Kick-off: massage robot

Our dealers supply spas and physiotherapy practices that can't find enough therapists. They want a massage robot: a force-controlled robot arm on a rolling pedestal, which kneads the back of a client leaning forward on a chair beside it. It is a premium product, seen and touched from close by. We plan for 200 a year.

Sessions last 15 minutes and follow one another all day. The robot must find the client's back by itself, press with up to 200 N at the treatment head, and hold a set force within 5 N. The tool face follows ISO 9409-1-50-4-M6, carries 4 kg, and must reach 800 mm from the arm's shoulder. The attendant changes treatment heads by hand, without tools.

The pedestal must stand within 500 x 600 mm of floor, and the whole robot may weigh 150 kg at most, since one person rolls it from room to room. It should survive a 10 degree tilt test in every pose, also with 4 kg on the tool face. Supply is 220 to 240 V mains, 500 W.

Massage oil gets on the arm, and it is wiped down with disinfectant after every client. Nothing on it may catch hair or towels.

Client and attendant each need a stop of their own, the attendant's between 600 and 1,700 mm above the floor. No single fault may defeat a stop. In a power cut, one helper must be able to free the client.

Dealers repair on site, so power supplies and computers must come out without dismantling the arm.

We are a precision machine shop. At this volume we can't pay for hardened production tools, and two fitters do all the assembly.

## Design

**What the back asks of the arm**

Two load cases size the joints: 4 kg at full stretch, and 200 N along the tool. The first loads the shoulder. The payload gives 4 x 9.81 x 0.9 m = 35 N m, and about 13 kg of arm beyond the shoulder adds some 70 N m, so 105 N m in all. The second loads the wrist and the elbow. The tool's axis passes 108 mm from the wrist's pitch axis, so 200 N makes 22 N m there. With the tool's line 350 mm from the elbow's axis it makes 70 N m, of which the forearm's weight takes about 18, so 52 N m are left for the elbow's drive.

Six axes could place the head on the back, but they would leave the elbow only a few fixed positions. A seventh lets the elbow swing clear of the client's head while the tip stays put, so I take seven: roll and pitch in turn up to the wrist, then a roll at the tool.

From shoulder to wrist the links measure 205 + 190 + 195 + 190 = 780 mm. The wrist adds 128 mm to the tool face, so the arm reaches about 900 mm.

**Feeling the client everywhere**

A force sensor at the wrist would read the tip well, but miss a forearm that leans on the client's shoulder. I put a torque sensor in every joint, after the gear, so that gear friction stays out of the reading. It is a ring of hardened 420 stainless steel with four gauged spokes. In the largest size each spoke is 6 x 7 mm at 29.75 mm radius. At 123 N m it carries 1,030 N, or 25 MPa in mean shear.

**Seven joints from three cartridges**

Each joint is a cartridge, built and calibrated on the bench: torque sensor, crossed roller bearing, strain wave gear, frameless motor, brake, encoders and driver board. A single size would mean fewer kinds of part. But the bought pieces of the large one weigh about 1.1 kg more than those of the small one. Three large ones at the wrist end, 0.75 m out on average, would add 25 N m at the shoulder. That makes 130 N m, above the 123 N m I allow there.

| Axes | Gear, rated / peak | Motor | Torque allowed | Brake at the output |
| --- | --- | --- | --- | --- |
| 1, 2 | 100:1, 87 / 157 N m | 1.4 N m | 123 N m | 180 N m |
| 3, 4 | 100:1, 52 / 82 N m | 0.75 N m | 64 N m | 80 N m |
| 5, 6, 7 | 80:1, 29 / 43 N m | 0.5 N m | 39 N m | 40 N m |

With 70% efficiency, the large gear's rating takes 87 / 100 / 0.7 = 1.24 N m from its motor. The large output bearing takes 560 N m of tilting moment. The shoulder passes its gear's rating with 4 kg near full reach, so that pose is for short moves only. The large brake's 180 N m could overload its gear, which peaks at 157. Axes 1 and 2 need brakes of at most 1.57 N m at the motor, which still hold the stretched arm's 105 N m.

Housings, shields and spools are turned from 6061, and rotor shafts from 7075, which suits our lathes. The end shield is separate from the gear housing, so that the wave generator can enter the flexspline last, from behind.

**Nothing outside the skin**

Leads along the outside would catch hair and hold oil. Every cartridge therefore has a hollow shaft with a stainless tube, of 18, 14 or 11 mm bore. Power and data run from driver to driver, and each length twists in its own joint. The bus plug measures 10.3 mm over its corners and passes the smallest tube. An acetal funnel in each board keeps the leads off the turning encoder ring. The service socket in the arm's base is an M12, since an M20 would stand 15 mm out of its recess. A silicone lid, pressed in over it, lies flush with the casting.

The six links before the tool are curved and hollow with 4 mm walls. Milling them from solid would turn most of the metal into chips, so they are sand cast in A356-T6, and only seams, ledges and rims are milled. Printed PA12 caps close the openings through which the fitters reach screws and plugs. A lip seal in each light ring closes the seam, and sealant closes the caps.

**A treatment head that clicks off**

The silicone tip snaps onto an acetal core. Its aluminium adapter slides over a 36 mm stub, where two spring plungers lock it. Pressing two buttons, at about 18 N each, frees it. A ramp in the adapter's mouth pushes the pins back when it goes on again. A depth camera beside the head turns with the tool and finds the back.

**Standing up on a small floor**

This is the hard conflict in the brief. A brake pedal reaches 80 mm from its castor's swivel. Front castors 140 mm from the middle already bring it to 220 mm, level with the tub's flank. Further out, the pedals would trip people.

Weight has to do the rest. The floor plate and three ballast plates, 364 x 344 x 20 mm, weigh about 18 kg each, and a 15 mm keel below them about 10 kg. All of it lies below 158 mm. The arm's mounting face sits 86 mm behind the middle and leans 11 degrees forward, which brings the shoulder, 1,160 mm up, back over the castors' middle.

The stance is still short. I estimate that the robot tips at 8.5 degrees with the arm stretched sideways, and at 4.1 degrees (35 N m left) with 4 kg there. On some 1,180 N of weight, 35 N m is 30 mm of margin. A tub at the 500 mm limit would add 30 mm a side and bring about 8 degrees, still a failure. Setting the 600 mm side across would help sideways, but leave no more length toward the nose, where the arm works. I keep the slimmer tub and restrict the motion instead. A safety-rated zone keeps the tool face ahead of the nose and within 500 mm of the middle. The controller slows the stretched arm to 250 mm/s, and allows 200 N straight down as far as 180 mm ahead of the nose, and less further out. That isn't enough: four feet must come down outside the castors, but within the 500 x 600 mm, before the arm can leave its folded pose. Sideways they must add at least 30 x tan 10° / tan 4.1° - 30 = 44 mm a side, and more for the weight that a second brake in each joint brings; the other directions, the folded pose on its castors, and 200 N on a slanting back, have to be worked out.

**Column and covers**

A welded column of 76.1 x 6 mm tube carries the arm inside a neck 140 mm wide at its waist. Under 100 N m its 613 mm turn by about 0.0004 rad, or 0.3 mm at 0.9 m of reach. A shim under its foot sets the height.

Tub and hood are rotationally moulded in PA6 with 3.5 mm walls, then routed. The moulds are cheap, and hand-laid covers would cost labour that two fitters don't have. Nylon moves with humidity, by about 1.2 mm either way over the height. So the neck ends 5 mm short of the arm, and a sponge ring fills the gap. Printed panels and frames are bonded on an elastic 1.5 mm bead, which takes up the moulding's scatter.

**Stopping, and letting go**

The attendant's button sits on a yellow console on the neck. The client holds a hand switch, without which nothing runs. Each has two channels. Either channel cuts the motors' supply and the brakes' rail, and the spring-applied brakes close.

Closed brakes could also hold a client down. A button sunk in the elbow's cap opens the elbow's brake alone, fed by a battery for 15 minutes. It works only while the helper carries the forearm, about 60 N at the tip, and the brake shuts again if the forearm sinks.

**Assembly and service**

The fitters bolt up frame and ballast, add the tub and castors, then slide in a tray with supplies, safety board and computers through a hatch in the tub's side. Hood, top plate and arm follow, joint by joint outward. In service the tray comes out the same way, with the arm in place. The hatch also carries two filtered fans. About 25 m³/h takes away 120 W at a rise of 15 K. The hood itself comes off only after the arm.

**Check against the brief**

- 200 N at the head: met only in part. It is there straight down, as far as 180 mm ahead of the nose, and for long only with the elbow within 350 mm of the tool's line, where its gear reaches its rating; further out, or against a slanting back, the stance allows less. If the seventh axis can't keep the elbow that near over the whole back, the elbow needs the large gear, and a barrel as wide as the shoulder's.
- Force within 5 N: to be tested.
- Sessions all day: to be tested for heat in the joints. The life of gears and twisting leads has to be worked out.
- 4 kg on the ISO tool face: met for short moves, with 105 N m at the shoulder of the 123 allowed. At 800 mm it still carries about 105 x 0.8 / 0.9 = 93 N m, above the gear's rated 87, so how long it may stay there has to be worked out.
- Reach of 800 mm: met by the links, at about 900 mm. The safety zone allows less to the sides.
- Finding the back by itself: camera fitted; to be tested.
- Heads changed without tools: met, by two buttons at about 18 N each.
- Floor of 500 x 600 mm: met. The tub is about 440 x 515 mm, and the hand switch's plug and cord stand out some 25 mm behind it.
- 150 kg: met by estimate, at about 120 kg; to be weighed. Rolling it by one person is to be tested.
- 10 degree tilt in every pose: missed. Even inside the zone I estimate 10.8 degrees with the treatment head, but 7.5 with 4 kg.
- 220 to 240 V, 500 W: voltage met, as 230 V with the usual 10% either way spans 207 to 253 V. The supplies could give 600 + 108 = 708 W, so the controller must cap the draw, and the real draw is to be tested.
- Oil and wiping: missed at the tool socket, which lies open in the last link and needs a lid; the rest is to be tested. Nothing to catch hair: missed in part. The arm's leads are inside, and the socket on the arm's base has its lid, but the camera stands out 28 mm from the last link, with an open gap behind it of 3 mm in the middle and about 30 mm at the ends, and the hand switch's cord hangs free. A smooth cover must join the camera to the last link. Its shape and the wrist's range have to be worked out together, since a cover that fills the whole gap strikes the forearm a few degrees past 180. The coiled cord must give way to a smooth one on a spring reel in the tub that locks at the length drawn, or it would pull a dropped switch out of the client's reach. The reel's place among the electrics, and how both stop channels pass its turning drum, have to be worked out. The tablet stands about 18 mm off the neck, with its lead in the gap, which a smooth housing must close.
- Two stops, the attendant's at 600 to 1,700 mm: met, at 745 mm. Single faults: missed. Two channels run from each button to the rails, but there is one brake in each joint, and if it fails, that joint sinks. Each joint must get a second one that holds alone and closes just after the first, since 2 x 80 N m at once could overload the elbow's gear, which peaks at 82. The elbow's button must open both; the added length, current and load on the shoulder, and the drop before the second brake bites, have to be worked out, and the stops to be tested.
- Freeing the client without mains: provided; to be tested with helpers.
- Supplies and computers out with the arm in place: met for the boxes. The loaded tray is 265 mm wide, the hatch's opening 298 mm, with about 4 mm over the computers. If their leads don't fold under it, they need angled plugs.
- Premium cost level: not costed.
- No hardened production tools: met for the pieces we make, which are machined, cut and bent from sheet, welded, sand cast, printed or moulded in soft moulds. Assembly time for two fitters: to be tested.

The model below doesn't have the feet, the second brakes, the weaker ones for axes 1 and 2, the camera's cover, the tool socket's lid, the tablet's housing or the cord's reel yet. They hold up its release, and so does the larger elbow gear if the 200 N need it.

design.py (build123d, millimetres) builds the pieces and their assembly, and ends with product, the parts list, where each made piece names the folder of its shop programs. Its other words: bodies: what moves as one, the first standing still; joins: how the copies of a body hold; joints: a tree, each at 0 in the pose drawn; couples: gears, screws, belts and cables; followers: pushed along until they touch; cables: drawn only; order: each copy with the way it comes from, and how far; show: about six seconds of the product at work; yearly: how many are made in a year; spec: the ratings, loads, sizes and flows of such a product; drives: what moves each axis; tools: tool points with their payload; unit: two parts of one bought reducer or screw. Part 1 of 5:

FILE: design.py
"""Massage robot: a seven-axis torque-sensing arm on a rolling, swan-necked pedestal."""
import functools
import math
from types import SimpleNamespace as Sizes

from build123d import *
from build123d.topology.utils import BRepOffsetAPI_ThruSections as ThruSections


# ---------------------------------------------------------------- axes
MOUNT = (86, 0, 802)  # middle of the arm's mounting face
LEAN = 11  # of axis 1, toward the nose
BASE_H = 150  # mounting face to seam 1
POSE = (0, -39, 5, 88, 8, 50.5, -14)  # from the arm standing straight up
AXES = ("base", "shoulder", "upper arm", "elbow", "forearm", "wrist", "tool")
LIMITS = ((-160, 160), (-130, 130), (-170, 170), (-107, 154), (-170, 170), (-80, 260), (-170, 170))
SPEEDS = (120, 120, 140, 140, 280, 280, 280)
HEAD_AT = (15, 73, 108)  # seam 7, from seam 6
SEAM = 2.75  # a link ends this far from the middle of its seam

# ---------------------------------------------------------------- screws: pitch, clearance hole, head across
PITCH = {2.5: 0.45, 3: 0.5, 4: 0.7, 5: 0.8, 6: 1, 8: 1.25, 10: 1.5, 12: 1.75}
CLEAR = {2.5: 2.9, 3: 3.4, 4: 4.5, 5: 5.5, 6: 6.6, 8: 9, 10: 11, 12: 13.5}
SCREW_HEAD = {3: 5.5, 4: 7, 5: 8.5, 6: 10, 8: 13, 10: 16, 12: 18}
BUTTON_HEAD = {3: 5.7, 4: 7.6, 6: 10.5, 8: 14}
SUNK = 2.24  # ISO 10642 head, in diameters
LEAD_IN = 0.5  # chamfer on every pilot and seat

# ---------------------------------------------------------------- joint cartridges, in three sizes
# Z is the axis; z = 0 is the output face, and the cartridge lies below it.
BOLTS, BOLT_PHASE, GEAR_BOLTS = 8, 22.5, 16  # the axial screw circles; the circular spline's
SLIP, CLOSE, GLUE, SNUG, PRINT_FIT = 0.1, 0.03, 0.05, 0.02, 0.4  # play on the diameter: pilots, gear seats, bonded seats, outer rings and the rotor's hubs, printed pieces
FLAT = 0.5  # on the rotor shaft; it drives the wave generator and the brake disc
STEP = 1  # the flexure's hub stands this far behind its rim
PILOT = 3  # depth of the pilots in links and spools
SPIGOT, REGISTER = 1.5, 3  # depth of the flexspline's pilot, and of those that line up the housings and the output bearing
BALL_W, LIP, WAVE_H = 7, 1.2, 1.2  # rotor bearings, the lips behind them, the wave washer as fitted
RELIEF = 0.5  # in the end shield's face, behind flexspline and wave generator
FLOOR = 10  # back wall of the motor housing
BRAKE_PILOT = FLOOR - LIP - BALL_W  # centres the brake in the rear bearing's seat, and clamps that bearing's outer ring against its lip
OVERHANG = 0.5  # of the magnets, past the stator's stack
SEAL_W, BUSH_W, TUBE_STEP = 4, 5, 0.2  # between rotor and cable tube: the shaft seal in front, the bush behind; the tube's ends are turned down by so much a side
CUP_DOWEL, CLOCK_DOWEL, CLOCK_AT = 3, 3, -11.25  # in the flexspline's boss; between a motor housing and its ledge, and that one's angle
BRAKE_PCD, BRAKE_SCREWS, BRAKE_GRIP = 50, 90, 6  # three screws, the first at this angle
BOARD_D, BOARD_HOLE, BOARD_T, BOARD_PCD, STANDOFF = 68, 19, 1.6, 60, 8
MOTOR_LEAD, LIGHT_LEAD, TORQUE_LEAD = 60, 101.25, 45  # angles at which these leads run
NOTCH_D, NOTCH, CHANNEL = 4, 2.8, 5  # for the light ring's lead: an open notch in the band, and the depth of the channel across the housing's back
ENCODER_D, ENCODER_W = 36, 3
ROW, ROW_EDGE = 48, 6  # radial screws: from the seam, and from the end of what they hold
# plugs on the driver board, each placed by (x, y, way that its mouth faces)
PLUG_SIZES = {"Bus plug": (12, 8.4, 6), "Signal plug": (5, 8, 4), "Motor plug": (6, 11, 5), "Tool plug": (6, 6, 5), "Coax plug": (3, 3, 2.5)}  # length, width, height; the bus plug, 10.3 over its corners, passes the smallest cable tube
BUS_IN, BUS_OUT, TORQUE_PLUG = (-21, 4, 90), (0, -23, 90), (16, 0, 180)  # on its back
COAX_IN, COAX_OUT, TOOL_PLUG, RELEASE_PLUG = (-13.5, 12.5, 90), (-13.5, 7, -34), (-6.8, 18.8, -70), (-6, 27.5, 90)  # on its back too; the last two serve drivers 7 and 4
MOTOR_PLUG, BRAKE_PLUG, LIGHT_PLUG, READER = (14, 24.2, MOTOR_LEAD), (14, -24.2, 210), (-4.9, 24.5, LIGHT_LEAD), (-21.5, 0, 0)  # on its face
POWER_D, BUS_D, COAX_D, BEND = 4, 2.5, 0.64, 3.4  # the three leads through the arm; a lead's bends, in diameters
DATA_D, FEEDER_D, TOOL_LEAD_D = 3.5, 2.8, 2.5  # Ethernet and the camera's coax in the pedestal; the tool socket's lead
COAX_OFF = 3.9  # the camera's cable runs this far off each axis
FUNNEL = Sizes(bore=11, mouth=19, flange=22, t=0.8, land=0.5, tight=0.15)  # in the board's hole: the leads bend over it, clear of the turning encoder ring
GAUGE = (4, 3.4, 0.3)  # a shear rosette under its cover coat, on each of a flexure's spokes
VIOLET = "#6b3fa0"  # every data lead


def cartridge(**sizes):
    """A cartridge's sizes, and the levels that follow from them."""
    j = Sizes(**sizes)
    j.ring_top = -j.flexure_h - STEP
    j.ring_foot = j.ring_top - j.ring_h
    j.gear_foot = j.ring_foot - j.cup_length
    j.web_foot = j.gear_foot - j.web
    j.split = j.web_foot + REGISTER
    j.motor_mid = j.web_foot - 1 - j.motor_length / 2
    j.floor = j.motor_mid - j.motor_length / 2 - 1
    j.back = j.floor - FLOOR
    j.collar = j.motor_mid - j.stack / 2 - OVERHANG
    j.front_lip = j.gear_foot - RELIEF - LIP
    j.front_shoulder = j.front_lip - WAVE_H - BALL_W
    j.rear_shoulder = j.floor - LIP
    j.shaft_top = j.gear_foot + j.gear_w - 0.5
    j.brake_back = j.back - j.brake_h
    j.board_face = j.brake_back - STANDOFF
    j.board_back = j.board_face - BOARD_T
    j.shaft_end = j.brake_back - ENCODER_W - 0.5
    j.encoder_foot = j.board_face + 0.8
    j.tube_end = j.encoder_foot + 0.5
    j.tube_seat = j.tube - 2 * TUBE_STEP
    j.hub_seat = j.journal - 0.5
    j.light_r = j.band_d / 2 - 2
    return j


LARGE = cartridge(size=25, gear_d=85, gear_w=10, gear_pcd=75, pitch_d=63.5, boss_d=40, boss_h=5, cup_pcd=30, cup_length=32, web=7, shield_d=67, small=4, big=5,
                  ring_d=102, ring_h=13, roller_d=68, tie_pcd=93.5, hub_pcd=42, spigot_d=26, flexure_h=8, hub_d=52, rim_id=67, rim_pcd=76, spoke=6, dowel=4,
                  stack=13, motor_length=24, gap_d=63, magnet_bore=51, stator_rim=2.2, lead_r=34.5, journal=25, seat=37, race=28.8, bearing="6805", tube=20, seal_d=26, cup_dowels=4,
                  band_d=110, band_w=16, band_pcd=98, brake_d=76, brake_h=15, ledge=8, ledge_bore=62, stator_ledge=9, stator_bore=84, spool_d=114, spool_w=14,
                  gear_screw=16, cup_screw=12, tie_screw=60, hub_screw=16, rim_screw=16, band_screw=18, radial_screw=16,
                  ratio=100, rated=87, peak=157, motor_nm=1.4, brake_nm=1.8, moment=560)
MEDIUM = cartridge(size=20, gear_d=70, gear_w=7.5, gear_pcd=62, pitch_d=50.8, boss_d=32, boss_h=4, cup_pcd=24, cup_length=26, web=5.5, shield_d=55, small=3, big=4,
                   ring_d=84, ring_h=11, roller_d=55, tie_pcd=77, hub_pcd=33, spigot_d=21, flexure_h=7, hub_d=42, rim_id=55, rim_pcd=63, spoke=5, dowel=3,
                   stack=10, motor_length=20, gap_d=51, magnet_bore=40, stator_rim=2, lead_r=29, journal=20, seat=32, race=23.8, bearing="6804", tube=16, seal_d=22, cup_dowels=4,
                   band_d=90, band_w=12, band_pcd=80, brake_d=66, brake_h=12, ledge=6.5, ledge_bore=52, stator_ledge=7, stator_bore=70, spool_d=90, spool_w=12,
                   gear_screw=12, cup_screw=10, tie_screw=50, hub_screw=14, rim_screw=12, band_screw=14, radial_screw=12,
                   ratio=100, rated=52, peak=82, motor_nm=0.75, brake_nm=0.8, moment=290)
SMALL = cartridge(size=17, gear_d=60, gear_w=6.5, gear_pcd=54, pitch_d=43.2, boss_d=28, boss_h=4, cup_pcd=20.5, cup_length=24, web=5.5, shield_d=47, small=3, big=4,
                  ring_d=74, ring_h=10, roller_d=47, tie_pcd=67, hub_pcd=27, spigot_d=17, flexure_h=6, hub_d=35, rim_id=45, rim_pcd=53, spoke=4, dowel=3,
                  stack=10, motor_length=19, gap_d=43, magnet_bore=33, stator_rim=1.8, lead_r=26, journal=20, seat=32, race=23.8, bearing="6804", tube=13, seal_d=22, cup_dowels=0,
                  band_d=90, band_w=12, band_pcd=80, brake_d=66, brake_h=11, ledge=6.5, ledge_bore=42, stator_ledge=7, stator_bore=70, spool_d=90, spool_w=12,
                  gear_screw=12, cup_screw=10, tie_screw=45, hub_screw=12, rim_screw=12, band_screw=14, radial_screw=12,
                  ratio=80, rated=29, peak=43, motor_nm=0.5, brake_nm=0.5, moment=190)
CARTRIDGES = {25: LARGE, 20: MEDIUM, 17: SMALL}
JOINTS = (LARGE, LARGE, MEDIUM, MEDIUM, SMALL, SMALL, SMALL)
SEAM_D = (124, 120, 100, 100, 100, 100, 100)
FACES = (38, 46, -MEDIUM.back - ROW - ROW_EDGE, 41.5, -SMALL.back - ROW - ROW_EDGE, 39.5, 30)  # each output face, past its seam
ROWS = {25: 52, 20: ROW, 17: ROW}  # each spool's radial screws, past its seam
SPOOL_H = {j.size: ROWS[j.size] + j.spool_w / 2 - FACES[k] for k, j in ((0, LARGE), (2, MEDIUM), (4, SMALL))}
RING_W, RING_SPIGOT, MOUTH = 5, 4, 5  # light ring; MOUTH: a link's wall at its seam
SEAL = Sizes(w=2.4, deep=2, foot=0.8, lip=0.5, bent=0.4)  # in each light ring: its groove; its foot, and the thin lip that the next link bends back

# ---------------------------------------------------------------- links
# Each link is drawn about its pitch axis Y, from the seam outward; its tube runs along Z to the roll seam.
# pitch, roll: the joints at its ends, from 0; r, crown, edge: the barrel; rim, kink, tail: where the cap parts from it; screws: the cap's, (x, z)
# rows: the tube (z, x of its middle, half width, inner y, outer y, fullness)
WALL, CAP_WALL = 4, 2.5
SHOULDER = Sizes(pitch=1, roll=0, r=60, crown=90, edge=24, taper=0, length=215, tube_at=(0, 30), rim=60, kink=68, tail=(98, 92), cap_screw=20, screws=((0, -51), (-41, 61), (41, 61)),
                 rows=((0, 0, 48, 14, 86, 2.8), (35, 0, 51, 10, 90, 2.8), (66, 0, 53, 4, 91, 2.7), (90, 0, 56, -10, 91, 2.4), (120, 0, 60, -26, 92, 2.1), (150, 0, 62, -32, 92, 2)))
UPPER_ROOT = Sizes(pitch=1, roll=2, r=60, crown=84, edge=24, taper=0, length=205, tube_at=(0, 35), rim=54, kink=64, tail=(92, 86), cap_screw=20, screws=((0, -52), (-37, 56), (37, 56)),
                   rows=((0, 0, 48, 14, 80, 2.8), (35, 0, 50, 10, 84, 2.7), (66, 0, 50, 4, 85, 2.5), (90, 0, 50, -5, 85, 2.3), (118, 0, 50, -13, 85, 2.1), (143, 0, 50, -15, 85, 2)))
UPPER_END = Sizes(pitch=3, roll=2, r=50, crown=81, edge=22, taper=0, length=190, tube_at=(-20, 30), rim=48, kink=58, tail=(82, 81), cap_screw=20, screws=((3, -42), (-41, 51), (26, 51)),
                  rows=((0, -1, 40, 12, 77, 2.8), (30, -3, 43, 9, 79, 2.8), (56, -8, 45, 4, 80, 2.6), (80, -14, 46, -5, 80, 2.3), (105, -18, 48, -15, 80, 2.1), (130, -20, 50, -20, 80, 2)))
FORE_ROOT = Sizes(pitch=3, roll=4, r=50, crown=73, edge=20, taper=0, length=195, tube_at=(-20, 25), rim=48, kink=58, tail=(81, 75), cap_screw=16, screws=((3, -43), (-42, 50), (22, 51)),
                  rows=((0, -2, 40, 12, 70, 2.8), (30, -6, 43, 9, 73, 2.9), (56, -11, 44, 4, 74, 2.8), (82, -16, 45, -7, 74, 2.4), (108, -19, 48, -19, 75, 2.1), (135, -20, 50, -25, 75, 2)))
FORE_END = Sizes(pitch=5, roll=4, r=50, crown=79, edge=24, taper=0, length=190, tube_at=(0, 30), rim=45, kink=56, tail=(76, 79), cap_screw=20, screws=((0, -42), (-32, 49), (32, 49)),
                 rows=((0, 0, 40, 12, 76, 2.8), (30, 0, 43, 9, 78, 2.8), (56, 0, 44, 4, 79, 2.6), (80, 0, 46, -5, 79, 2.3), (105, 0, 48, -15, 80, 2.1), (130, 0, 50, -20, 80, 2)))
WRIST = Sizes(pitch=5, roll=6, r=50, crown=64, edge=15, taper=0.26, length=124, rim=46, cap_r=45, ledge_end=40, cap_screw=10, screws=((0, -32.5), (23, 23), (-23, 23)),
              rows=((0, 5, 35, 10, 58, 2.4), (30, 5, 41, 7, 65, 2.4), (56, 2, 44, 5, 75, 2.4), (76, -6, 48, 11, 91, 2.4), (98, -20, 49, 25, 106, 2.4), (122, -38, 36, 46, 102, 2.2)))
LINKS = {"shoulder": SHOULDER, "upper_root": UPPER_ROOT, "upper_end": UPPER_END, "fore_root": FORE_ROOT, "fore_end": FORE_END, "wrist": WRIST}
WRIST_RISE = 55  # the wrist's neck climbs from axis 6 to the head at this angle
HEAD = Sizes(r=50, rim=98, crown=113, edge=11, blend=10, screw_r=41.5, rib_d=9, cap_screw=12)  # the wrist's upright barrel, from seam 7
BLEND, KINK_R, DOME = 14, 16, 4  # between barrel and tube; in a cap's rim; of a cap
LEDGE_WINDOW = Sizes(side=13, r=18)  # for the leads: its distance from the tube's flanks, and its corners
WELL_D, WELL_BORE, CAP_THREAD = 9.6, 6, 6  # round a cap's screws
SINK = 0.4  # a radial screw's head lies this far under the skin

# arm base: outline (r, z), pockets for four M8, recess for the service socket
BASE_OUTLINE = ((82, 0), (81, 12), (78, 28), (71, 48), (66, 75), (64, 105), (62, BASE_H - SEAM))
BASE = Sizes(wall=5, flange=10, flange_id=128, bolt_pcd=142, bolt_seat=13, pocket_d=18, pocket_r=73, boss_d=27, dowel=6,
             recess=(37, 63), recess_z=38, recess_y=-62, plate_t=2, screws=46, socket_d=12, socket_hole=12.2, lid_tight=0.4)

# last link and tool, from seam 7
LAST = Sizes(d=100, end=76, bore=82, lid_pcd=91, recess=(27, 20), recess_z=52, recess_r=47.5, recess_at=-90, socket_hole=12.2, flat=48.5, screw_y=5.5, screw_z=54, lead_z=65, lead_hole=7)
FLANGE = Sizes(lid=82, face=84, edge=4, d=63, pcd=50, pilot=31.5, pilot_depth=5, dowel=6, seat=78.5)  # ISO 9409-1-50-4-M6
COUPLING = Sizes(end=92, seat=88, well=11, stub_d=36, stub_end=113)
ADAPTER = Sizes(d=57, end=118, ramp=(2.4, 4.5), window=(13, 7), dot=2, dot_pitch=4, dot_z=5.5, dot_r=27.5)  # ramp: in its mouth, it pushes the latches' pins back; dot_z: past a window's middle
LATCHES = ((-64, 108), (-136, 100))  # angle, z
PLUNGER = Sizes(d=6, length=20, pin=2.7, stroke=2.5, lip=0.9, nose_r=17.7, thread=16)  # in the stub, under each latch button: its pin locks in a hole of the adapter
LATCH = Sizes(hole=2.8, travel=2.2, floor_r=19.8, face_r=28.8, dowel=2, dowel_r=24.3, dowel_length=10)  # a dowel in its slot keeps each button in
TIP_OUTLINE = ((28.5, 118), (28.3, 126), (26, 138), (23.8, 152), (22.5, 169))
TIP = Sizes(thread=26, core_end=177, stub_d=30, screw=3, screw_z=173, screws=(-140, -20, 100), peg_d=22, peg_end=200, bead_d=23.2, outline=((22.5, 177), (21, 187), (17.5, 199), (12, 210), (6, 215.7), (0, 217)))
# round sockets: thread, diameter, length in front and behind, pins
SOCKETS = {"Service socket": (12, 12, 4, 12, 8), "Tool socket": (12, 12, 4, 14, 5), "Small socket": (12, 12, 14, 14, 4)}
CAMERA = Sizes(length=90, w=25, h=26, r=53, top=48, screws=45, bracket_t=4, bracket_w=60, leg_w=20, taper=(2.5, 10), seam=7, plug_d=5, plug=14, plug_in=4)

# ---------------------------------------------------------------- pedestal
# sections: (nose x, z, back x, z, half width, fullness)
PEDESTAL_ROWS = ((-140, 49, 138, 51, 160, 2.75), (-196, 66, 198, 74, 199, 2.85), (-236, 104, 243, 127, 217, 3), (-251, 170, 262, 203, 219, 3.1), (-240, 238, 260, 288, 207, 3.2),
                 (-206, 300, 255, 349, 181, 3.15), (-140, 345, 253, 395, 142, 2.9), (-64, 380, 253, 426, 110, 2.6), (8, 415, 253, 452, 87, 2.3), (58, 454, 248, 486, 75, 2.05),
                 (75, 512, 237, 541, 71, 2), (66, 603, 218, 627, 70, 2), (43, 694, 197, 717, 73, 2), (20, 746, 180, 774, 77, 2), (8, 775, 169, 806, 82, 2), (1, 806, 162, 838, 82, 2))
# The neck runs straight for its top 12 mm, round the top plate
COVER_WALL, TUB_Z = 3.5, 57
HOOD_SEAM, HOOD_SEAM_R = ((-300, 224), (248, 368), (160, 775), (300, 806)), (115, 20)  # side view
VENTS = Sizes(count=15, first=(-77, 272), step=(10, 2.15), w=3, h=13, drop=30)  # drop: the far side's row lies so much lower, in the hatch
SIDE_PANEL = Sizes(top=(125, 775), foot=(164, 627), w=27)  # ends' centres in side view
FRONT_PANEL = Sizes(top=748, foot=609, w=27)
LENS = Sizes(z=250, length=80, w=7)
# Both mouldings are conditioned to room humidity before they are trimmed; over the seasons their 743 mm then change by 1.2 either way.
NECK_GAP = 5  # between the hood and the arm's base
NECK_RING = Sizes(d=163, free=6.5, t=2.5, h=10)  # a sponge angle round the top plate: its flange fills that gap and gives with the nylon, and its leg centres the neck
# A moulding's inner face strays by 0.7, so nothing seats on it broadly: a bead of elastic polyurethane takes up the scatter.
# Panels, lens and hatch frame are centred by the routed edge of their window, and held flush with the outer face while the bead sets.
BOND, ROUTED, BED = 1.5, 0.2, 0.1  # the bead; glue lines at a routed edge, and under a spacer rib or a post
PANEL_GAP, PANEL_GROOVE, PANEL_LAP, PANEL_T = 0.8, 1.5, 6, 2  # the groove round an inset panel, and its depth; the flange behind the hood, and how thick that is
GUIDE = Sizes(ends=(-172, 155), below=(18, 10), above=16, t=6, vent_gap=6, over_vents=3, ribs=(-162, -100, 90, 145), rib_w=4)  # the lip behind each side's seam; below: left and right
SPINE_GUIDE = Sizes(ends=(250, 360), hood=7, spine=6)  # the lip that props the spine's free end at each seam: its ends, and how far it laps each cover
WINDOW = Sizes(z=237, w=146, h=110, r=10)  # for the inlet panel
SURROUND = Sizes(gap=2, t=2.5, ear=12, ear_t=3, play=3, screws=((0, 192), (0, 282)))  # lines the window down to the panel, and is centred in it by its slots
INSERT = Sizes(thread=4, d=5.6, tight=0.06, length=6, boss=11)  # heat-set in the printed pieces: its 6 mm knurl melts into the hole d
PILLAR = Sizes(d=12, grip=4)  # round each screw that goes into an insert, and under its head
# service hatch in the tub's far side, through which the tray slides out; under: the seam; its screws: (x, z, y of the seat)
HATCH = Sizes(x=(-198, 112), foot=144, under=20, r=12, lap=8, lip=6, t=3, rim=1.5, gap=0.5, wider_holes=0.5, screws=((-130, 153, 199), (-130, 238, 189), (102, 153, 207), (102, 297, 187)))
FILTER = Sizes(at=(26, 204), y=201, w=134, h=62, r=4, wall=3, mat=8, slot=4.5, slots=9)  # a well in the hatch, in front of both fans
# stop console on the far side of the neck, along its panel: y of its face and seats, and places from its middle upward
CONSOLE = Sizes(y=100, seat=78, w=48, length=196, wall=3, edge=4, stop=46, lead=19, lead_hole=14, screws=(82, -40), holster=-66, holster_h=16, holster_w=38, cup=3)
GRIP = Sizes(d=24, length=90, collar=30, collar_h=10, head=28, head_h=14, off=17)  # the client's hand switch; off: its axis from the console's face
MAGNET = Sizes(d=20, h=6, stud=10, striker=3, posts=((100, -135), (100, 135)))  # two hold the hood down, each on two long posts
CASTORS, CASTOR_TURN = ((-130, -140), (-130, 140), (150, -120), (150, 120)), 55
CASTOR = Sizes(h=78, d=50, w=32, trail=18, head=48, thread=12, stem=12, hole=54, pedal=80)  # pedal: from the swivel; trailing outward it has 55 to 85 mm of room for a shoe
TUB_SCREWS = ((-110, -70), (-110, 70), (100, -50), (100, 50))

# frame
PLATE = Sizes(x=2, length=364, w=344, r=95, t=20, ballast_t=20, ballast=3)
BALLAST_TOP = CASTOR.h + PLATE.t + PLATE.ballast * PLATE.ballast_t
KEEL = Sizes(x=-4, length=310, w=320, r=100, t=15, notch=62, spacer_hole=18, screws=((-60, -120), (-60, 120), (60, -120), (60, 120)))  # ballast under the floor plate
FOOT_PLATE = Sizes(x=(56, 232), w=220, r=15, t=10, bolts=((78, -70), (78, 70), (163, -92), (163, 92)), panel_screws=((206, -70), (206, 70)), earth=(205, 96))
SHIM = 4  # under the foot plate: picked from 1 to 8 in steps of 1, it takes up the scatter of plates and column
FOOT_TOP = BALLAST_TOP + SHIM + FOOT_PLATE.t
FRONT_BOLTS, TIE_BOLT = ((-135, -30), (-135, 30)), 10
COLUMN = Sizes(d=76.1, wall=6, lean=4, top_x=19, lead_z=138, lead_hole=24)
GUSSET = Sizes(t=6, foot=48, h=100, land=10)
HEAD_PLATE = Sizes(d=110, t=12, pcd=94, hole=50)
TOP_PLATE = Sizes(d=153, t=10, hole=41)
BASE_PLUG = Sizes(flange=(12.5, 53), t=1, screws=47, body=(10.7, 38.4), nose=(8, 37), behind=10, nose_h=6.2, shell=6, mated=6.5, top=16.5)  # D-sub, shell B (IEC 60807-2), mated: between the flanges; all the arm's leads part here

# electrics
TRAY = Sizes(x=(-188, 49), w=328, t=4, r=10, lift=12, posts=((-105, 157), (-55, 157)))  # a drawer; two screws just behind the hatch lock it on its posts
TRAY_Z = BALLAST_TOP + TRAY.lift + TRAY.t
RAIL = Sizes(length=200, play=0.5, wall=4, lip=3, ledge=6, foot=32, t=5, screw=24, screws=140, lead=2)  # lip, ledge, foot and screw: inward from the tray's edge
DECK = Sizes(x=20, y=16, length=114, w=282, r=6, lift=50, posts=((-26, -116), (-26, 148), (24, -116), (24, 148)))
DECK_Z = TRAY_Z + DECK.lift + TRAY.t
MAGNET_Z = BALLAST_TOP + 2 * DECK.lift
# units with ears: middle (x, y), length between the ears, width, height, turn
UNITS = {"Drive supply": (-18, DECK.y, 225, 124, 41, 90), "Logic supply": (-134, -86, 129, 97, 30, 90), "Braking resistor": (-134, 9, 64, 26, 24, 0), "Release battery": (-20, -145, 64, 36, 50, 0),
         "Arm controller": (DECK.x, DECK.y + 58, 86, 112, 34, 0), "Vision computer": (DECK.x, DECK.y - 58, 86, 112, 38, 0)}
TRAY_UNITS = ("Drive supply", "Logic supply", "Braking resistor", "Release battery")
EAR, EAR_T = 12, 2
SAFETY = Sizes(at=(-134, 90), length=100, w=120, holes=(90, 110))
# its terminals: (x, y, poles, pitch); no two are alike, so no plug fits another's place
TERMINALS = {"48 V in": (-32, -53, 2, 7.62), "Resistor": (-8, -53, 5, 5.08), "Arm": (24, -53, 4, 7.62), "Console": (23, 52, 6, 5.08), "Controller": (-18, 52, 8, 5.08), "Hand switch": (30, 34, 4, 5.08), "Battery": (-30, 34, 3, 5.08)}
TERMINAL = Sizes(header=8.6, header_h=12, plug=15, h=22)  # across the row: an upright MSTBVA header, and the MSTB plug in it
FAN = Sizes(side=60, t=25, pitch=50, duct=57, apart=66)
INLET_PANEL = Sizes(x=221, t=3, w=164, top=300, foot=196, inlet=(-42, 214), cutout=(27.5, 47.5), socket=(44, 205), speaker=(-36, 268), microphone=(12, 200), earth=(0, 232))
OUTLETS = Sizes(at=(38, 256), count=7, pitch=7, w=3.5, h=48)  # for the cooling air, in the inlet panel
STOP = Sizes(hole=22.3, thread=22, behind=10, collar=29.5, collar_h=11, head=40, rise=39, coupling=3, blocks=(20, 30), deep=21)  # IEC 60947-5-1, 22 mm
RELEASE = Sizes(hole=16.2, thread=16, behind=16, head=18, rise=2, at=(0, 75, 50), well=22)  # IEC 60947-5-1, 16 mm; sunk in a well of the elbow's far cap
CORD_PLUG = Sizes(d=15, nut=12, length=42)  # IEC 61076-2-101, M12
LUG = Sizes(d=8, hole=4.3, t=0.8, washer=0.5, nut=3.2, barrel=(7, 14), barrel_d=4)  # on the earth studs

TABLET = Sizes(at=(210, 0, 737), lean=14.5, length=250, w=160, t=8, r=10, glass=1)
HOLDER = Sizes(t=6, bar=30, hub_d=18, hub=28, roller=18, from_corner=22, finger=40, lip=24, lip_w=20, lip_t=5, boss_d=20, boss=40, hole=28, lead_y=12)


# ================================================================ helpers
def spline_through(values, t):
    """The value at t (0 at the first, 1 at the second ...) on a smooth curve through the values."""
    k = min(int(t), len(values) - 2)
    t, b, c = t - k, values[k], values[k + 1]
    a, d = values[k - 1] if k else 2 * b - c, values[k + 2] if k + 2 < len(values) else 2 * c - b
    return b + t * (c - a + t * (2 * a - 5 * b + 4 * c - d + t * (3 * (b - c) + d - a))) / 2


def eased(rows, z):
    """The row at z, on curves that pass through the rows and end level."""
    z = min(max(z, rows[0][0]), rows[-1][0])
    k = min(sum(r[0] <= z for r in rows), len(rows) - 1)
    a, b, h = rows[k - 1], rows[k], rows[k][0] - rows[k - 1][0]
    t = (z - a[0]) / h
    slope = lambda j, i: (rows[j + 1][i] - rows[j - 1][i]) / (rows[j + 1][0] - rows[j - 1][0]) if 0 < j < len(rows) - 1 else 0
    return [a[i] + (b[i] - a[i]) * t * t * (3 - 2 * t) + h * t * (1 - t) * ((1 - t) * slope(k - 1, i) - t * slope(k, i)) for i in range(1, len(a))]


def barrel_gap(radial, along, s):
    """How far a point lies outside a barrel with a domed, round-edged end."""
    out, up = radial + s.taper * max(along - 6, 0) - s.r + s.edge, along + DOME * (radial / s.r) ** 2 - s.crown + s.edge
    return math.hypot(max(out, 0), max(up, 0)) + min(max(out, up), 0) - s.edge


def tube_gap(x, y, z, rows):
    """How far a point lies outside the tube through the rows, which closes before its first."""
    mid, half, y0, y1, n = eased(rows, z)
    deep = (y1 - y0) / 2
    return ((abs((x - mid) / half) ** n + abs((y - y0) / deep - 1) ** n) ** (1 / n) - 1) * min(half, deep) + min(z - rows[0][0], 0) ** 2 / 40


def blended(a, b, radius):
    """Two bodies as one, with a fillet between them."""
    return min(a, b) - max(radius - abs(a - b), 0) ** 2 / (4 * radius) if radius > 0 else min(a, b)


def sections(gap, planes, count=40):
    """The body's outline in each plane (normal, distance), as rings of points."""
    def reach(start, way):
        near, far = 0, 5
        at = lambda s: gap(*(a + b * s for a, b in zip(start, way)))
        while at(far) < 0:
            near, far = far, far + 5
        for _ in range(16):
            near, far = ((near + far) / 2, far) if at((near + far) / 2) < 0 else (near, (near + far) / 2)
        return Vector(start) + Vector(way) * near

    rings, u, middle = [], Vector(1, 0, 0), Vector()
    for normal, distance in planes:
        middle += normal * (distance - normal.dot(middle))
        v, spans = normal.cross(u), []
        for way in (u, v, u, v):
            a, b = reach(tuple(middle), tuple(way)), reach(tuple(middle), tuple(-way))
            middle, spans = (a + b) / 2, [*spans[-1:], (a - b).length]
        turns = [2 * math.pi * (k + 0.3) / count for k in range(count)]
        rings.append([reach(tuple(middle), tuple((u * spans[0] * math.sin(t) + v * spans[1] * math.cos(t)).normalized())) for t in turns])
    return rings


def fan(waist, angle):
    """The plane (normal, distance) that is turned by angle out of the pitch seam, about a line at z = waist."""
    normal = Vector(0, math.cos(math.radians(angle)), math.sin(math.radians(angle)))
    return normal, normal.dot(Vector(0, SEAM, waist))


def outline(ring):
    """A smooth closed wire of four quarters through a ring of points."""
    quarter, at = len(ring) // 4, lambda k: ring[k % len(ring)]
    way = lambda k: ((at(k + 1) - at(k - 1)) * 8 - at(k + 2) + at(k - 2)) / 12
    return Wire([Edge.make_spline([at(first + k) for k in range(quarter + 1)], [way(first), way(first + quarter)], parameters=list(range(quarter + 1)), scale=False)
                 for first in range(0, len(ring), quarter)])


def lofted(rings, wall=0.0, past=0.0):
    """The solid through rings of points; with wall, the room inside it; past: it runs on so far at both ends."""
    last, count, moved = len(rings) - 1, len(rings[0]), []
    for i, ring in enumerate(rings):
        ahead = (ring[count // 4] - ring[0]).cross(ring[count // 2] - ring[0]).normalized()
        ahead *= math.copysign(1, ahead.dot(rings[min(i + 1, last)][count // 2] - rings[max(i - 1, 0)][count // 2]))
        inward = [(ring[(k + 1) % count] - ring[k - 1]).cross(rings[i + 1][k] - rings[i - 1][k] if 0 < i < last else ahead).normalized() for k in range(count)]
        side = math.copysign(wall, inward[0].dot(ring[count // 2] - ring[0]))
        moved.append([p + n * side + ahead * past * ((i == last) - (i == 0)) for p, n in zip(ring, inward)])
    skin = ThruSections(True)
    skin.CheckCompatibility(False)  # the rings already match point for point
    for ring in moved:
        skin.AddWire(outline(ring).wrapped)
    return Solid(skin.Shape())


@functools.cache
def link_rings(name):
    """Sections of a link's skin: they fan from the pitch seam round the waist, and go on up the tube."""
    s = LINKS[name]
    gap = lambda x, y, z: blended(barrel_gap(math.hypot(x, z), y, s), tube_gap(x, y, z, s.rows), min(BLEND, y - SEAM))
    planes = [fan(s.r + 4 + (s.length - SEAM - s.r - 4) * (k / 30) ** 3.5, 90 * math.sin(min(k / 26, 1) * math.pi / 2)) for k in range(31)]
    return sections(gap, planes)


@functools.cache
def link_skin(name, wall=0.0, past=0.0):
    return lofted(link_rings(name), wall, past)


def broken(corners):
    """An outline's points; a corner with a third number is chamfered by so much."""
    points = []
    for before, (r, z, *size), after in zip(corners[-1:] + corners[:-1], corners, corners[1:] + corners[:1]):
        for other in (before, after) if size else ():
            reach = size[0] / math.dist(other[:2], (r, z))
            points.append((r + (other[0] - r) * reach, z + (other[1] - z) * reach))
        points += [] if size else [(r, z)]
    return points


def half_section(*corners):
    """The sketch that is revolved about Z, from (radius, z) corners."""
    with BuildSketch(Plane.XZ) as sketch:
        Polygon(*broken(list(corners)), align=None)
    return sketch.sketch


def ring_section(inner_d, outer_d, z0, z1):
    return half_section((inner_d / 2, z0), (outer_d / 2, z0), (outer_d / 2, z1), (inner_d / 2, z1))


def polar(r, angle, z=0.0):
    return Vector(r * math.cos(math.radians(angle)), r * math.sin(math.radians(angle)), z)


def circle(pcd, z=0.0, count=BOLTS, phase=BOLT_PHASE, under=False):
    """Places on a screw circle; under: they face down."""
    return [Pos(polar(pcd / 2, phase + 360 * k / count, z)) * Rot(180 * under, 0, 0) for k in range(count)]


def radial(r, z, angles=range(0, 360, 45)):
    """Places round a barrel, facing outward."""
    return [Rot(0, 0, angle) * Pos(r, 0, z) * Rot(0, 90, 0) for angle in angles]


def bore(d, depth, above=0.0):
    """A flat-bottomed hole down from each current place."""
    with Locations((0, 0, above)):
        Cylinder(d / 2, depth + above, align=DOWN, mode=Mode.SUBTRACT)


def tapped(d, depth):
    """A blind thread, with its tapping hole three pitches deeper."""
    bore(d, depth)
    bore(tap_drill(d), depth + 3 * PITCH[d])


def tap_drill(d):
    return round(d - PITCH[d] + 0.01, 1) if d > 2.5 else 2.05


def countersunk(d, depth):
    """The hole for an ISO 10642 screw whose head lies at each current place."""
    with Locations((0, 0, 1)):
        Cone(CLEAR[d] / 2, SUNK * d / 2 + 1, (SUNK * d - CLEAR[d]) / 2 + 1, align=DOWN, mode=Mode.SUBTRACT)
    bore(CLEAR[d], depth)


UP, DOWN = (Align.CENTER, Align.CENTER, Align.MIN), (Align.CENTER, Align.CENTER, Align.MAX)
C = LEAD_IN

# ================================================================ frames
FOOT = Pos(MOUNT) * Rot(0, -LEAN, 0)
SEAM1 = FOOT * Pos(0, 0, BASE_H)
LINK1 = SEAM1 * Rot(0, 0, POSE[0])
SEAM2 = LINK1 * Pos(0, SHOULDER.tube_at[1], SHOULDER.length)
LINK2 = SEAM2 * Rot(0, POSE[1], 0)
SEAM3 = LINK2 * Pos(*UPPER_ROOT.tube_at, UPPER_ROOT.length)
LINK3 = SEAM3 * Rot(0, 0, POSE[2])
SEAM4 = LINK3 * Pos(UPPER_END.tube_at[0], -UPPER_END.tube_at[1], UPPER_END.length)
LINK4 = SEAM4 * Rot(0, -POSE[3], 0)
SEAM5 = LINK4 * Pos(-FORE_ROOT.tube_at[0], -FORE_ROOT.tube_at[1], FORE_ROOT.length)
LINK5 = SEAM5 * Rot(0, 0, POSE[4])
SEAM6 = LINK5 * Pos(0, FORE_END.tube_at[1], FORE_END.length)
LINK6 = SEAM6 * Rot(0, POSE[5], 0)
SEAM7 = LINK6 * Pos(HEAD_AT) * Rot(0, -90, 0)
LINK7 = SEAM7 * Rot(0, 0, POSE[6])
LINK_AT = {"shoulder": SEAM2 * Rot(180, 0, 0), "upper_root": LINK2, "upper_end": SEAM4 * Rot(0, 180, 0), "fore_root": LINK4 * Rot(0, 0, 180), "fore_end": SEAM6 * Rot(180, 0, 0), "wrist": LINK6 * Rot(0, WRIST_RISE, 0)}
HEAD_IN_WRIST = Rot(0, -WRIST_RISE, 0) * Pos(HEAD_AT) * Rot(0, 90, 0)  # +Z points up from seam 7
ALONG_Y = Rot(-90, 0, 0)  # turns Z onto a link's pitch axis


def pitch_end(s):
    """A link's pitch cartridge in the link's frame: its stator, or its output."""
    return Pos(0, -FACES[s.pitch], 0) * Rot(90, 0, 0) if s.roll < s.pitch else Pos(0, FACES[s.pitch], 0) * ALONG_Y


def roll_end(s):
    if s is WRIST:
        return HEAD_IN_WRIST * Pos(0, 0, -FACES[6]) * Rot(180, 0, -90)
    return Pos(*s.tube_at, s.length - FACES[s.roll]) * Rot(180, 0, 0) if s.roll < s.pitch else Pos(*s.tube_at, s.length + FACES[s.roll])


STATOR = [SEAM1 * Pos(0, 0, FACES[0])] + [LINK_AT[name] * (pitch_end(s) if s.roll < s.pitch else roll_end(s)) for name, s in LINKS.items()]
OUTPUT = [LINK_AT[name] * (roll_end(s) if s.roll < s.pitch else pitch_end(s)) for name, s in LINKS.items()] + [LINK7 * Pos(0, 0, FACES[6])]


# ================================================================ standard parts
def hex_socket(across, depth, z):
    with BuildSketch(Plane.XY.offset(z)) as sketch:
        RegularPolygon(across / 2, 6, major_radius=False)
    extrude(sketch.sketch, -depth, mode=Mode.SUBTRACT)


@functools.cache
def make_cap_screw(d, length):  # ISO 4762
    with BuildPart() as screw:
        revolve(half_section((0, -length), (d / 2, -length, 0.1 * d), (d / 2, 0), (SCREW_HEAD[d] / 2, 0), (SCREW_HEAD[d] / 2, d, 0.1 * d), (0, d)), Axis.Z)
        hex_socket(0.8 * d, 0.55 * d, d)
    return screw.part


@functools.cache
def make_sunk_screw(d, length):  # ISO 10642
    with BuildPart() as screw:
        revolve(half_section((0, -length), (d / 2, -length, 0.1 * d), (d / 2, (1 - SUNK) * d / 2), (SUNK * d / 2, 0), (0, 0)), Axis.Z)
        hex_socket(0.63 * d, 0.4 * d, 0)
    return screw.part


@functools.cache
def make_button_screw(d, length):  # ISO 7380
    with BuildPart() as screw:
        revolve(half_section((0, -length), (d / 2, -length, 0.1 * d), (d / 2, 0), (BUTTON_HEAD[d] / 2, 0), (BUTTON_HEAD[d] / 2, 0.12 * d), (0.72 * d, 0.38 * d), (0.45 * d, 0.55 * d), (0, 0.55 * d)), Axis.Z)
        hex_socket(0.63 * d, 0.35 * d, 0.55 * d)
    return screw.part


@functools.cache
def make_set_screw(d, length):  # ISO 4026
    with BuildPart() as screw:
        revolve(half_section((0, -length), (d / 2, -length, 0.12 * d), (d / 2, 0), (0, 0)), Axis.Z)
        hex_socket(0.5 * d, 0.6 * d, 0)
    return screw.part


@functools.cache
def make_dowel(d, length):  # ISO 2338
    with BuildPart() as dowel:
        revolve(half_section((0, 0), (d / 2, 0, 0.1 * d), (d / 2, length, 0.1 * d), (0, length)), Axis.Z)
    return dowel.part


@functools.cache
def make_standoff(length):  # M3, male and female
    with BuildPart() as post:
        with BuildSketch():
            RegularPolygon(5.5 / 2, 6, major_radius=False)
        extrude(amount=length)
        Cylinder(1.5, 6, align=DOWN)
        with Locations((0, 0, length)):
            bore(3, min(length - 1, 6))
    return post.part


# ================================================================ cartridge: made pieces
def motor_housing_section(j):
    bore_r, stop, band = (j.gear_d + GLUE) / 2, j.motor_mid - j.stack / 2, (j.band_d - SLIP) / 2
    room, seat, lip = bore_r - j.stator_rim + 0.6, (j.seat + SNUG) / 2, j.seat / 2 - 2
    return [(seat, j.back, 0.3), (band, j.back, C), (band, j.back + j.band_w, C), (j.ring_d / 2, j.back + j.band_w), (j.ring_d / 2, j.split, 0.3), (bore_r, j.split, C),
            (bore_r, stop), (room, stop), (room, j.floor), (lip, j.floor), (lip, j.rear_shoulder), (seat, j.rear_shoulder)]


@functools.cache
def make_motor_housing(size):
    j = CARTRIDGES[size]
    with BuildPart() as housing:
        revolve(half_section(*motor_housing_section(j)), Axis.Z)
        with Locations(*circle(j.tie_pcd, j.split)):
            tapped(j.small, tie_thread(j))
        with Locations(*circle(j.band_pcd, j.back, under=True)):
            tapped(j.big, band_thread(j))
        with Locations(*circle(BRAKE_PCD, j.floor, 3, BRAKE_SCREWS)):
            bore(3, FLOOR)
        with Locations(polar(j.lead_r, MOTOR_LEAD, j.floor)):
            bore(4, FLOOR)
        with Locations(polar(j.band_d / 2 - NOTCH + NOTCH_D / 2, LIGHT_LEAD, j.back + j.band_w)):
            bore(NOTCH_D, j.band_w)
        with BuildSketch(Plane.XY.offset(j.back)):
            SlotCenterPoint(*[polar(r, LIGHT_LEAD) for r in ((j.brake_d + j.band_d) / 4 + 2, j.brake_d / 2 + 1)], NOTCH_D)
        extrude(amount=CHANNEL, mode=Mode.SUBTRACT)
        with Locations(clock_place(j)):
            bore(CLOCK_DOWEL, 4)
            bore(CLOCK_DOWEL - 0.2, 4.6)
        if j is not LARGE:  # axes 3 and 5 hold it by the band's rim
            with Locations(*radial(j.band_d / 2, j.back + ROW_EDGE)):
                tapped(j.big, radial_thread(j))
    return housing.part


def clock_place(j):
    """The dowel in a motor housing's back, facing out."""
    return circle(j.band_pcd, j.back, 1, CLOCK_AT, under=True)[0]


def tie_thread(j):
    return j.tie_screw - (j.ring_top - j.split) + 1


def band_thread(j):
    return j.band_screw - j.stator_ledge + 1.2


def radial_thread(j):
    return j.radial_screw - MOUTH + SINK + 1.2


def gear_housing_section(j):
    """Its web is open wider than the wave generator, which comes in from the motor's side; the gear's seat and the shield's are bored in one chucking."""
    outer, spigot, shield = j.ring_d / 2, j.gear_d / 2, j.shield_d / 2
    return [(shield, j.web_foot, C), (spigot, j.web_foot, C), (spigot, j.split), (outer, j.split, 0.3), (outer, j.ring_foot, 0.3),
            (j.gear_d / 2, j.ring_foot, C), (j.gear_d / 2, j.gear_foot), (shield, j.gear_foot)]


@functools.cache
def make_gear_housing(size):
    j = CARTRIDGES[size]
    with BuildPart() as housing:
        revolve(half_section(*gear_housing_section(j)), Axis.Z)
        with Locations(*circle(j.tie_pcd, j.ring_foot)):
            Hole(CLEAR[j.small] / 2)
        with Locations(*circle(j.gear_pcd, j.gear_foot, GEAR_BOLTS, 0)):
            bore(j.small, j.web)
    return housing.part


def end_shield_section(j):
    """Holds the rotor's front bearing; the wave washer under its lip presses its rim on the circular spline."""
    outer, rim, seat, lip, face = (j.shield_d - GLUE) / 2, j.pitch_d / 2 + 0.5, (j.seat + SNUG) / 2, j.seat / 2 - 2.4, j.gear_foot - RELIEF
    return [(seat, j.front_shoulder, 0.3), (seat + 2.5, j.front_shoulder), (seat + 2.5, j.web_foot), (outer, j.web_foot, 0.3), (outer, j.gear_foot, C), (rim, j.gear_foot), (rim - 2 * RELIEF, face),
            (lip, face), (lip, j.front_lip), (seat, j.front_lip)]


@functools.cache
def make_end_shield(size):
    with BuildPart() as shield:
        revolve(half_section(*end_shield_section(CARTRIDGES[size])), Axis.Z)
    return shield.part


def rotor_shaft_section(j):
    inner, hub, journal, drum = j.tube / 2 + 0.5, (j.hub_seat - SNUG) / 2, (j.journal + 0.01) / 2, (j.magnet_bore - GLUE) / 2
    rear, front, race = j.rear_shoulder - BALL_W + 0.1, j.front_shoulder + BALL_W - 0.1, j.race / 2 - 0.3
    return [(inner, j.shaft_end), (hub, j.shaft_end, 0.3), (hub, rear), (journal, rear + C), (journal, j.rear_shoulder), (race, j.rear_shoulder), (race, j.collar - 1.5),
            (drum + 1.5, j.collar - 1.5), (drum + 1.5, j.collar), (drum, j.collar), (drum, j.collar + j.stack, C), (race, j.collar + j.stack), (race, j.front_shoulder),
            (journal, j.front_shoulder), (journal, front - C), (hub, front), (hub, j.shaft_top, 0.3), (inner, j.shaft_top)]


def shaft_flats(j):
    """The flats' distance from the axis, and the levels at which the front and the rear one begin."""
    return (j.hub_seat - SNUG) / 2 - FLAT, j.gear_foot + 0.3, j.back - 1


def hub_flat(j, z0, z1):
    """Makes a hub's round bore D-shaped."""
    with Locations((j.hub_seat / 2 - FLAT, 0, z0)):
        Box(1, 8, z1 - z0, align=(Align.MIN, Align.CENTER, Align.MIN))


@functools.cache
def make_rotor_shaft(size):
    j = CARTRIDGES[size]
    x, front, rear = shaft_flats(j)
    with BuildPart() as shaft:
        revolve(half_section(*rotor_shaft_section(j)), Axis.Z)
        for level, align in ((front, Align.MIN), (rear, Align.MAX)):
            with Locations((x, 0, level)):
                Box(2, 20, 30, align=(Align.MIN, Align.CENTER, align), mode=Mode.SUBTRACT)
    return shaft.part


def flexure_section(j, stock=0.0):
    """Rim and hub are stepped, so that neither rubs on what the other is screwed to."""
    inner, outer, hub, rim = j.spigot_d / 2 - stock, (j.gear_d - SLIP) / 2 + stock, j.hub_d / 2, j.rim_id / 2
    return [(inner, j.ring_top - stock, C + 2 * stock), (hub - 1, j.ring_top - stock), (hub - 1, -j.flexure_h), (outer, -j.flexure_h, 0.3 + stock), (outer, stock, C + 2 * stock), (rim + 0.5, stock), (rim + 0.5, -STEP), (inner, -STEP)]


def flexure_window(j):
    """One of the four windows between the spokes: the radius of its middle, its width, and the angles of its ends' centres."""
    mid, width = (j.hub_d + j.rim_id) / 4, (j.rim_id - j.hub_d) / 2
    start = math.degrees(math.asin((j.spoke + width) / 2 / mid))
    return mid, width, start, 90 - start


def window_outline(j):
    mid, width, start, end = flexure_window(j)
    with BuildSketch() as window:
        SlotArc(Edge.make_three_point_arc(polar(mid, start), polar(mid, 45), polar(mid, end)), width)
    return window.sketch

@functools.cache
def make_flexure(size):
    j = CARTRIDGES[size]
    with BuildPart() as flexure:
        revolve(half_section(*flexure_section(j)), Axis.Z)
        with BuildSketch():
            with PolarLocations(0, 4):
                add(window_outline(j))
        extrude(amount=j.ring_top, mode=Mode.SUBTRACT)
        with Locations(*circle(j.hub_pcd)):
            Hole(CLEAR[j.big] / 2)
        with Locations(*circle(j.rim_pcd)):
            Hole(j.big / 2)
        with Locations((j.rim_pcd / 2, 0)):
            Hole((j.dowel + SLIP) / 2)
    return flexure.part


def spool_section(j):
    top, band, well = SPOOL_H[j.size], (j.spool_d - SLIP) / 2, (j.rim_pcd + SCREW_HEAD[j.big]) / 2 + 1.5
    return [(j.ledge_bore / 2, 0), (j.gear_d / 2, 0), (j.gear_d / 2, -PILOT, C), (well + 3.5, -PILOT, C), (well + 3.5, top - j.spool_w), (band, top - j.spool_w, C), (band, top, 0.3),
            (well, top, C), (well, j.ledge), (j.ledge_bore / 2, j.ledge, C)]


@functools.cache
def make_spool(size):
    j = CARTRIDGES[size]
    with BuildPart() as spool:
        revolve(half_section(*spool_section(j)), Axis.Z)
        with Locations(*circle(j.rim_pcd, j.ledge)):
            bore(CLEAR[j.big], j.ledge)
        with Locations((j.rim_pcd / 2, 0, j.ledge)):
            bore(j.dowel, j.ledge)
        with Locations(*radial(j.spool_d / 2, SPOOL_H[size] - j.spool_w / 2)):
            bore(j.big, (j.spool_d - j.rim_pcd) / 2)
    return spool.part


def cable_tube_section(j):
    """Its front end is bonded in the output bearing up to a shoulder; its rear end runs in the rotor's bush, and carries the encoder ring."""
    inner, seat, shoulder, rear = j.tube / 2 - 1, j.tube_seat / 2, j.ring_foot + SPIGOT, j.shaft_end + BUSH_W + 1
    return [(inner, j.tube_end), (seat, j.tube_end, 0.3), (seat, rear), (j.tube / 2, rear + 1), (j.tube / 2, shoulder), (seat, shoulder + TUBE_STEP), (seat, -STEP, 0.3), (inner, -STEP, 0.3)]


@functools.cache
def make_cable_tube(size):
    with BuildPart() as tube:
        revolve(half_section(*cable_tube_section(CARTRIDGES[size])), Axis.Z)
    return tube.part


@functools.cache
def make_driver_board():
    with BuildPart() as board:
        Cylinder(BOARD_D / 2, BOARD_T, align=UP)
        Hole(BOARD_HOLE / 2)
        with PolarLocations(BOARD_PCD / 2, 3):
            Hole(3.2 / 2)
    return board.part


def funnel_section():
    """From the board's back, toward the cartridge."""
    f, spigot = FUNNEL, (BOARD_HOLE + FUNNEL.tight) / 2
    return [(f.mouth / 2, -f.t), (f.flange / 2, -f.t, 0.3), (f.flange / 2, 0), (spigot, 0), (spigot, BOARD_T, 0.3), (f.bore / 2, BOARD_T), (f.bore / 2, BOARD_T - f.land, 0.3)]


@functools.cache
def make_funnel():
    with BuildPart() as funnel:
        revolve(half_section(*funnel_section()), Axis.Z)
    return funnel.part


def light_ring_section(d):
    """About its seam: a spigot into the link behind it, a shelf for the LED strip, and a groove for the seal."""
    r, top, groove = d / 2, RING_W - SEAM, d / 2 - 2
    return [(r - 6.2, -SEAM - RING_SPIGOT), (r - MOUTH - PRINT_FIT / 2, -SEAM - RING_SPIGOT, 0.3), (r - MOUTH - PRINT_FIT / 2, -SEAM), (r, -SEAM), (r, top), (groove + SEAL.w / 2, top), (groove + SEAL.w / 2, top - SEAL.deep),
            (groove - SEAL.w / 2, top - SEAL.deep), (groove - SEAL.w / 2, top), (r - 4, top), (r - 4, -1.5), (r - 6.2, -1.5)]


@functools.cache
def make_light_ring(d):
    with BuildPart() as ring:
        revolve(half_section(*light_ring_section(d)), Axis.Z)
    return ring.part


# ================================================================ cartridge: bought pieces
@functools.cache
def make_led_strip(d):
    with BuildPart() as strip:
        revolve(ring_section(d - 11.6, d - 8, -1.5, 1.5), Axis.Z)
    return strip.part


@functools.cache
def make_face_seal(d):
    inner, floor, tip = d / 2 - 2 - SEAL.w / 2, RING_W - SEAM - SEAL.deep, SEAM + SEAL.bent
    outer, root = inner + SEAL.w, floor + SEAL.foot
    with BuildPart() as seal:  # its lip is drawn free, and so into the link that it presses on; it drags by about 0.1 N m
        revolve(half_section((inner, floor), (outer, floor), (outer, root), (inner + SEAL.lip, root), (outer - 0.1, tip), (outer - SEAL.lip, tip), (inner, root)), Axis.Z)
    return seal.part


@functools.cache
def make_shaft_seal(size):
    j = CARTRIDGES[size]
    lip, case = j.tube / 2 - 0.15, j.seal_d / 2
    with BuildPart() as seal:  # keeps the gear's grease out of the rotor's bore; its lip is drawn free
        revolve(half_section((lip + 0.8, 0), (case, 0, 0.3), (case, SEAL_W), (case - 1, SEAL_W), (case - 1, 1), (lip + 1.3, 1), (lip + 0.8, SEAL_W - 0.5), (lip, SEAL_W - 1)), Axis.Z)
    return seal.part


@functools.cache
def make_tube_bush(size):
    j = CARTRIDGES[size]
    with BuildPart() as bush:
        revolve(ring_section(j.tube_seat + 0.06, j.tube + 1, 0, BUSH_W), Axis.Z)
    return bush.part


@functools.cache
def make_circular_spline(size):
    j = CARTRIDGES[size]
    with BuildPart() as ring:  # its fine teeth are drawn smooth
        revolve(half_section((j.pitch_d / 2 + 0.06, j.gear_foot), ((j.gear_d - CLOSE) / 2, j.gear_foot, 0.8), ((j.gear_d - CLOSE) / 2, j.gear_foot + j.gear_w, 0.3), (j.pitch_d / 2 + 0.06, j.gear_foot + j.gear_w, 0.3)), Axis.Z)
        with Locations(*circle(j.gear_pcd, 0, GEAR_BOLTS, 0)):
            Hole(CLEAR[j.small] / 2, 2 * j.cup_length + j.ring_h)
    return ring.part


@functools.cache
def make_flexspline(size):
    j = CARTRIDGES[size]
    r, top, boss = j.pitch_d / 2 - 0.2, j.ring_foot + SPIGOT, (j.boss_d - CLOSE) / 2
    with BuildPart() as cup:
        revolve(half_section((j.tube / 2 + 0.2, top), (boss, top, 0.3), (boss, top - 2.5), (r - 0.4, top - 2.5, 1.5), (r - 0.4, j.gear_foot + j.gear_w + 1), (r, j.gear_foot + j.gear_w), (r, j.gear_foot),
                             (r - 1, j.gear_foot), (r - 1, top - 3.1, 1.2), (boss, top - 3.1), (boss, top - j.boss_h), (j.tube / 2 + 0.2, top - j.boss_h)), Axis.Z)
        with Locations(*circle(j.cup_pcd, top, phase=0)):
            bore(CLEAR[j.big], j.boss_h)
        for place in circle(j.cup_pcd, top, j.cup_dowels):
            with Locations(place):
                bore(CUP_DOWEL, j.boss_h)
    return cup.part


@functools.cache
def make_wave_generator(size):
    j = CARTRIDGES[size]
    r, foot, top, balls = j.pitch_d / 2 - 1.3, j.gear_foot + 0.3, j.shaft_top, 0.41 * j.pitch_d
    nose, race, seal = j.front_shoulder + BALL_W, j.race / 2 - 0.3, j.seal_d / 2  # its hub stops on the front bearing's inner ring, and holds the shaft seal
    with BuildPart() as plug:  # its ellipse of a few tenths is drawn round
        revolve(half_section((j.hub_seat / 2, nose), (race, nose), (race, foot), (r, foot), (r, top, 0.3), (balls + 1.2, top), (balls + 1.2, top - 2), (balls - 1.2, top - 2), (balls - 1.2, top),
                             (seal + 1.5, top), (seal + 1.5, top + SEAL_W + C), (seal, top + SEAL_W + C, C), (seal, top), (j.hub_seat / 2, top)), Axis.Z)
        hub_flat(j, foot, top)
    return plug.part


@functools.cache
def make_roller_outer_ring(size):
    j = CARTRIDGES[size]
    r, mid, spigot = j.roller_d / 2 + 0.25, j.ring_top - j.ring_h / 2, (j.gear_d - CLOSE) / 2
    with BuildPart() as ring:
        revolve(half_section((r, j.ring_foot), (spigot - 2, j.ring_foot), (spigot - 2, j.ring_foot - REGISTER), (spigot, j.ring_foot - REGISTER, C), (spigot, j.ring_foot), (j.ring_d / 2, j.ring_foot, 0.3),
                             (j.ring_d / 2, j.ring_top, C), (r, j.ring_top), (r, mid + 3.4), (r + 3.4, mid), (r, mid - 3.4)), Axis.Z)
        with Locations(*circle(j.tie_pcd, j.ring_top)):
            Hole(CLEAR[j.small] / 2)
    return ring.part
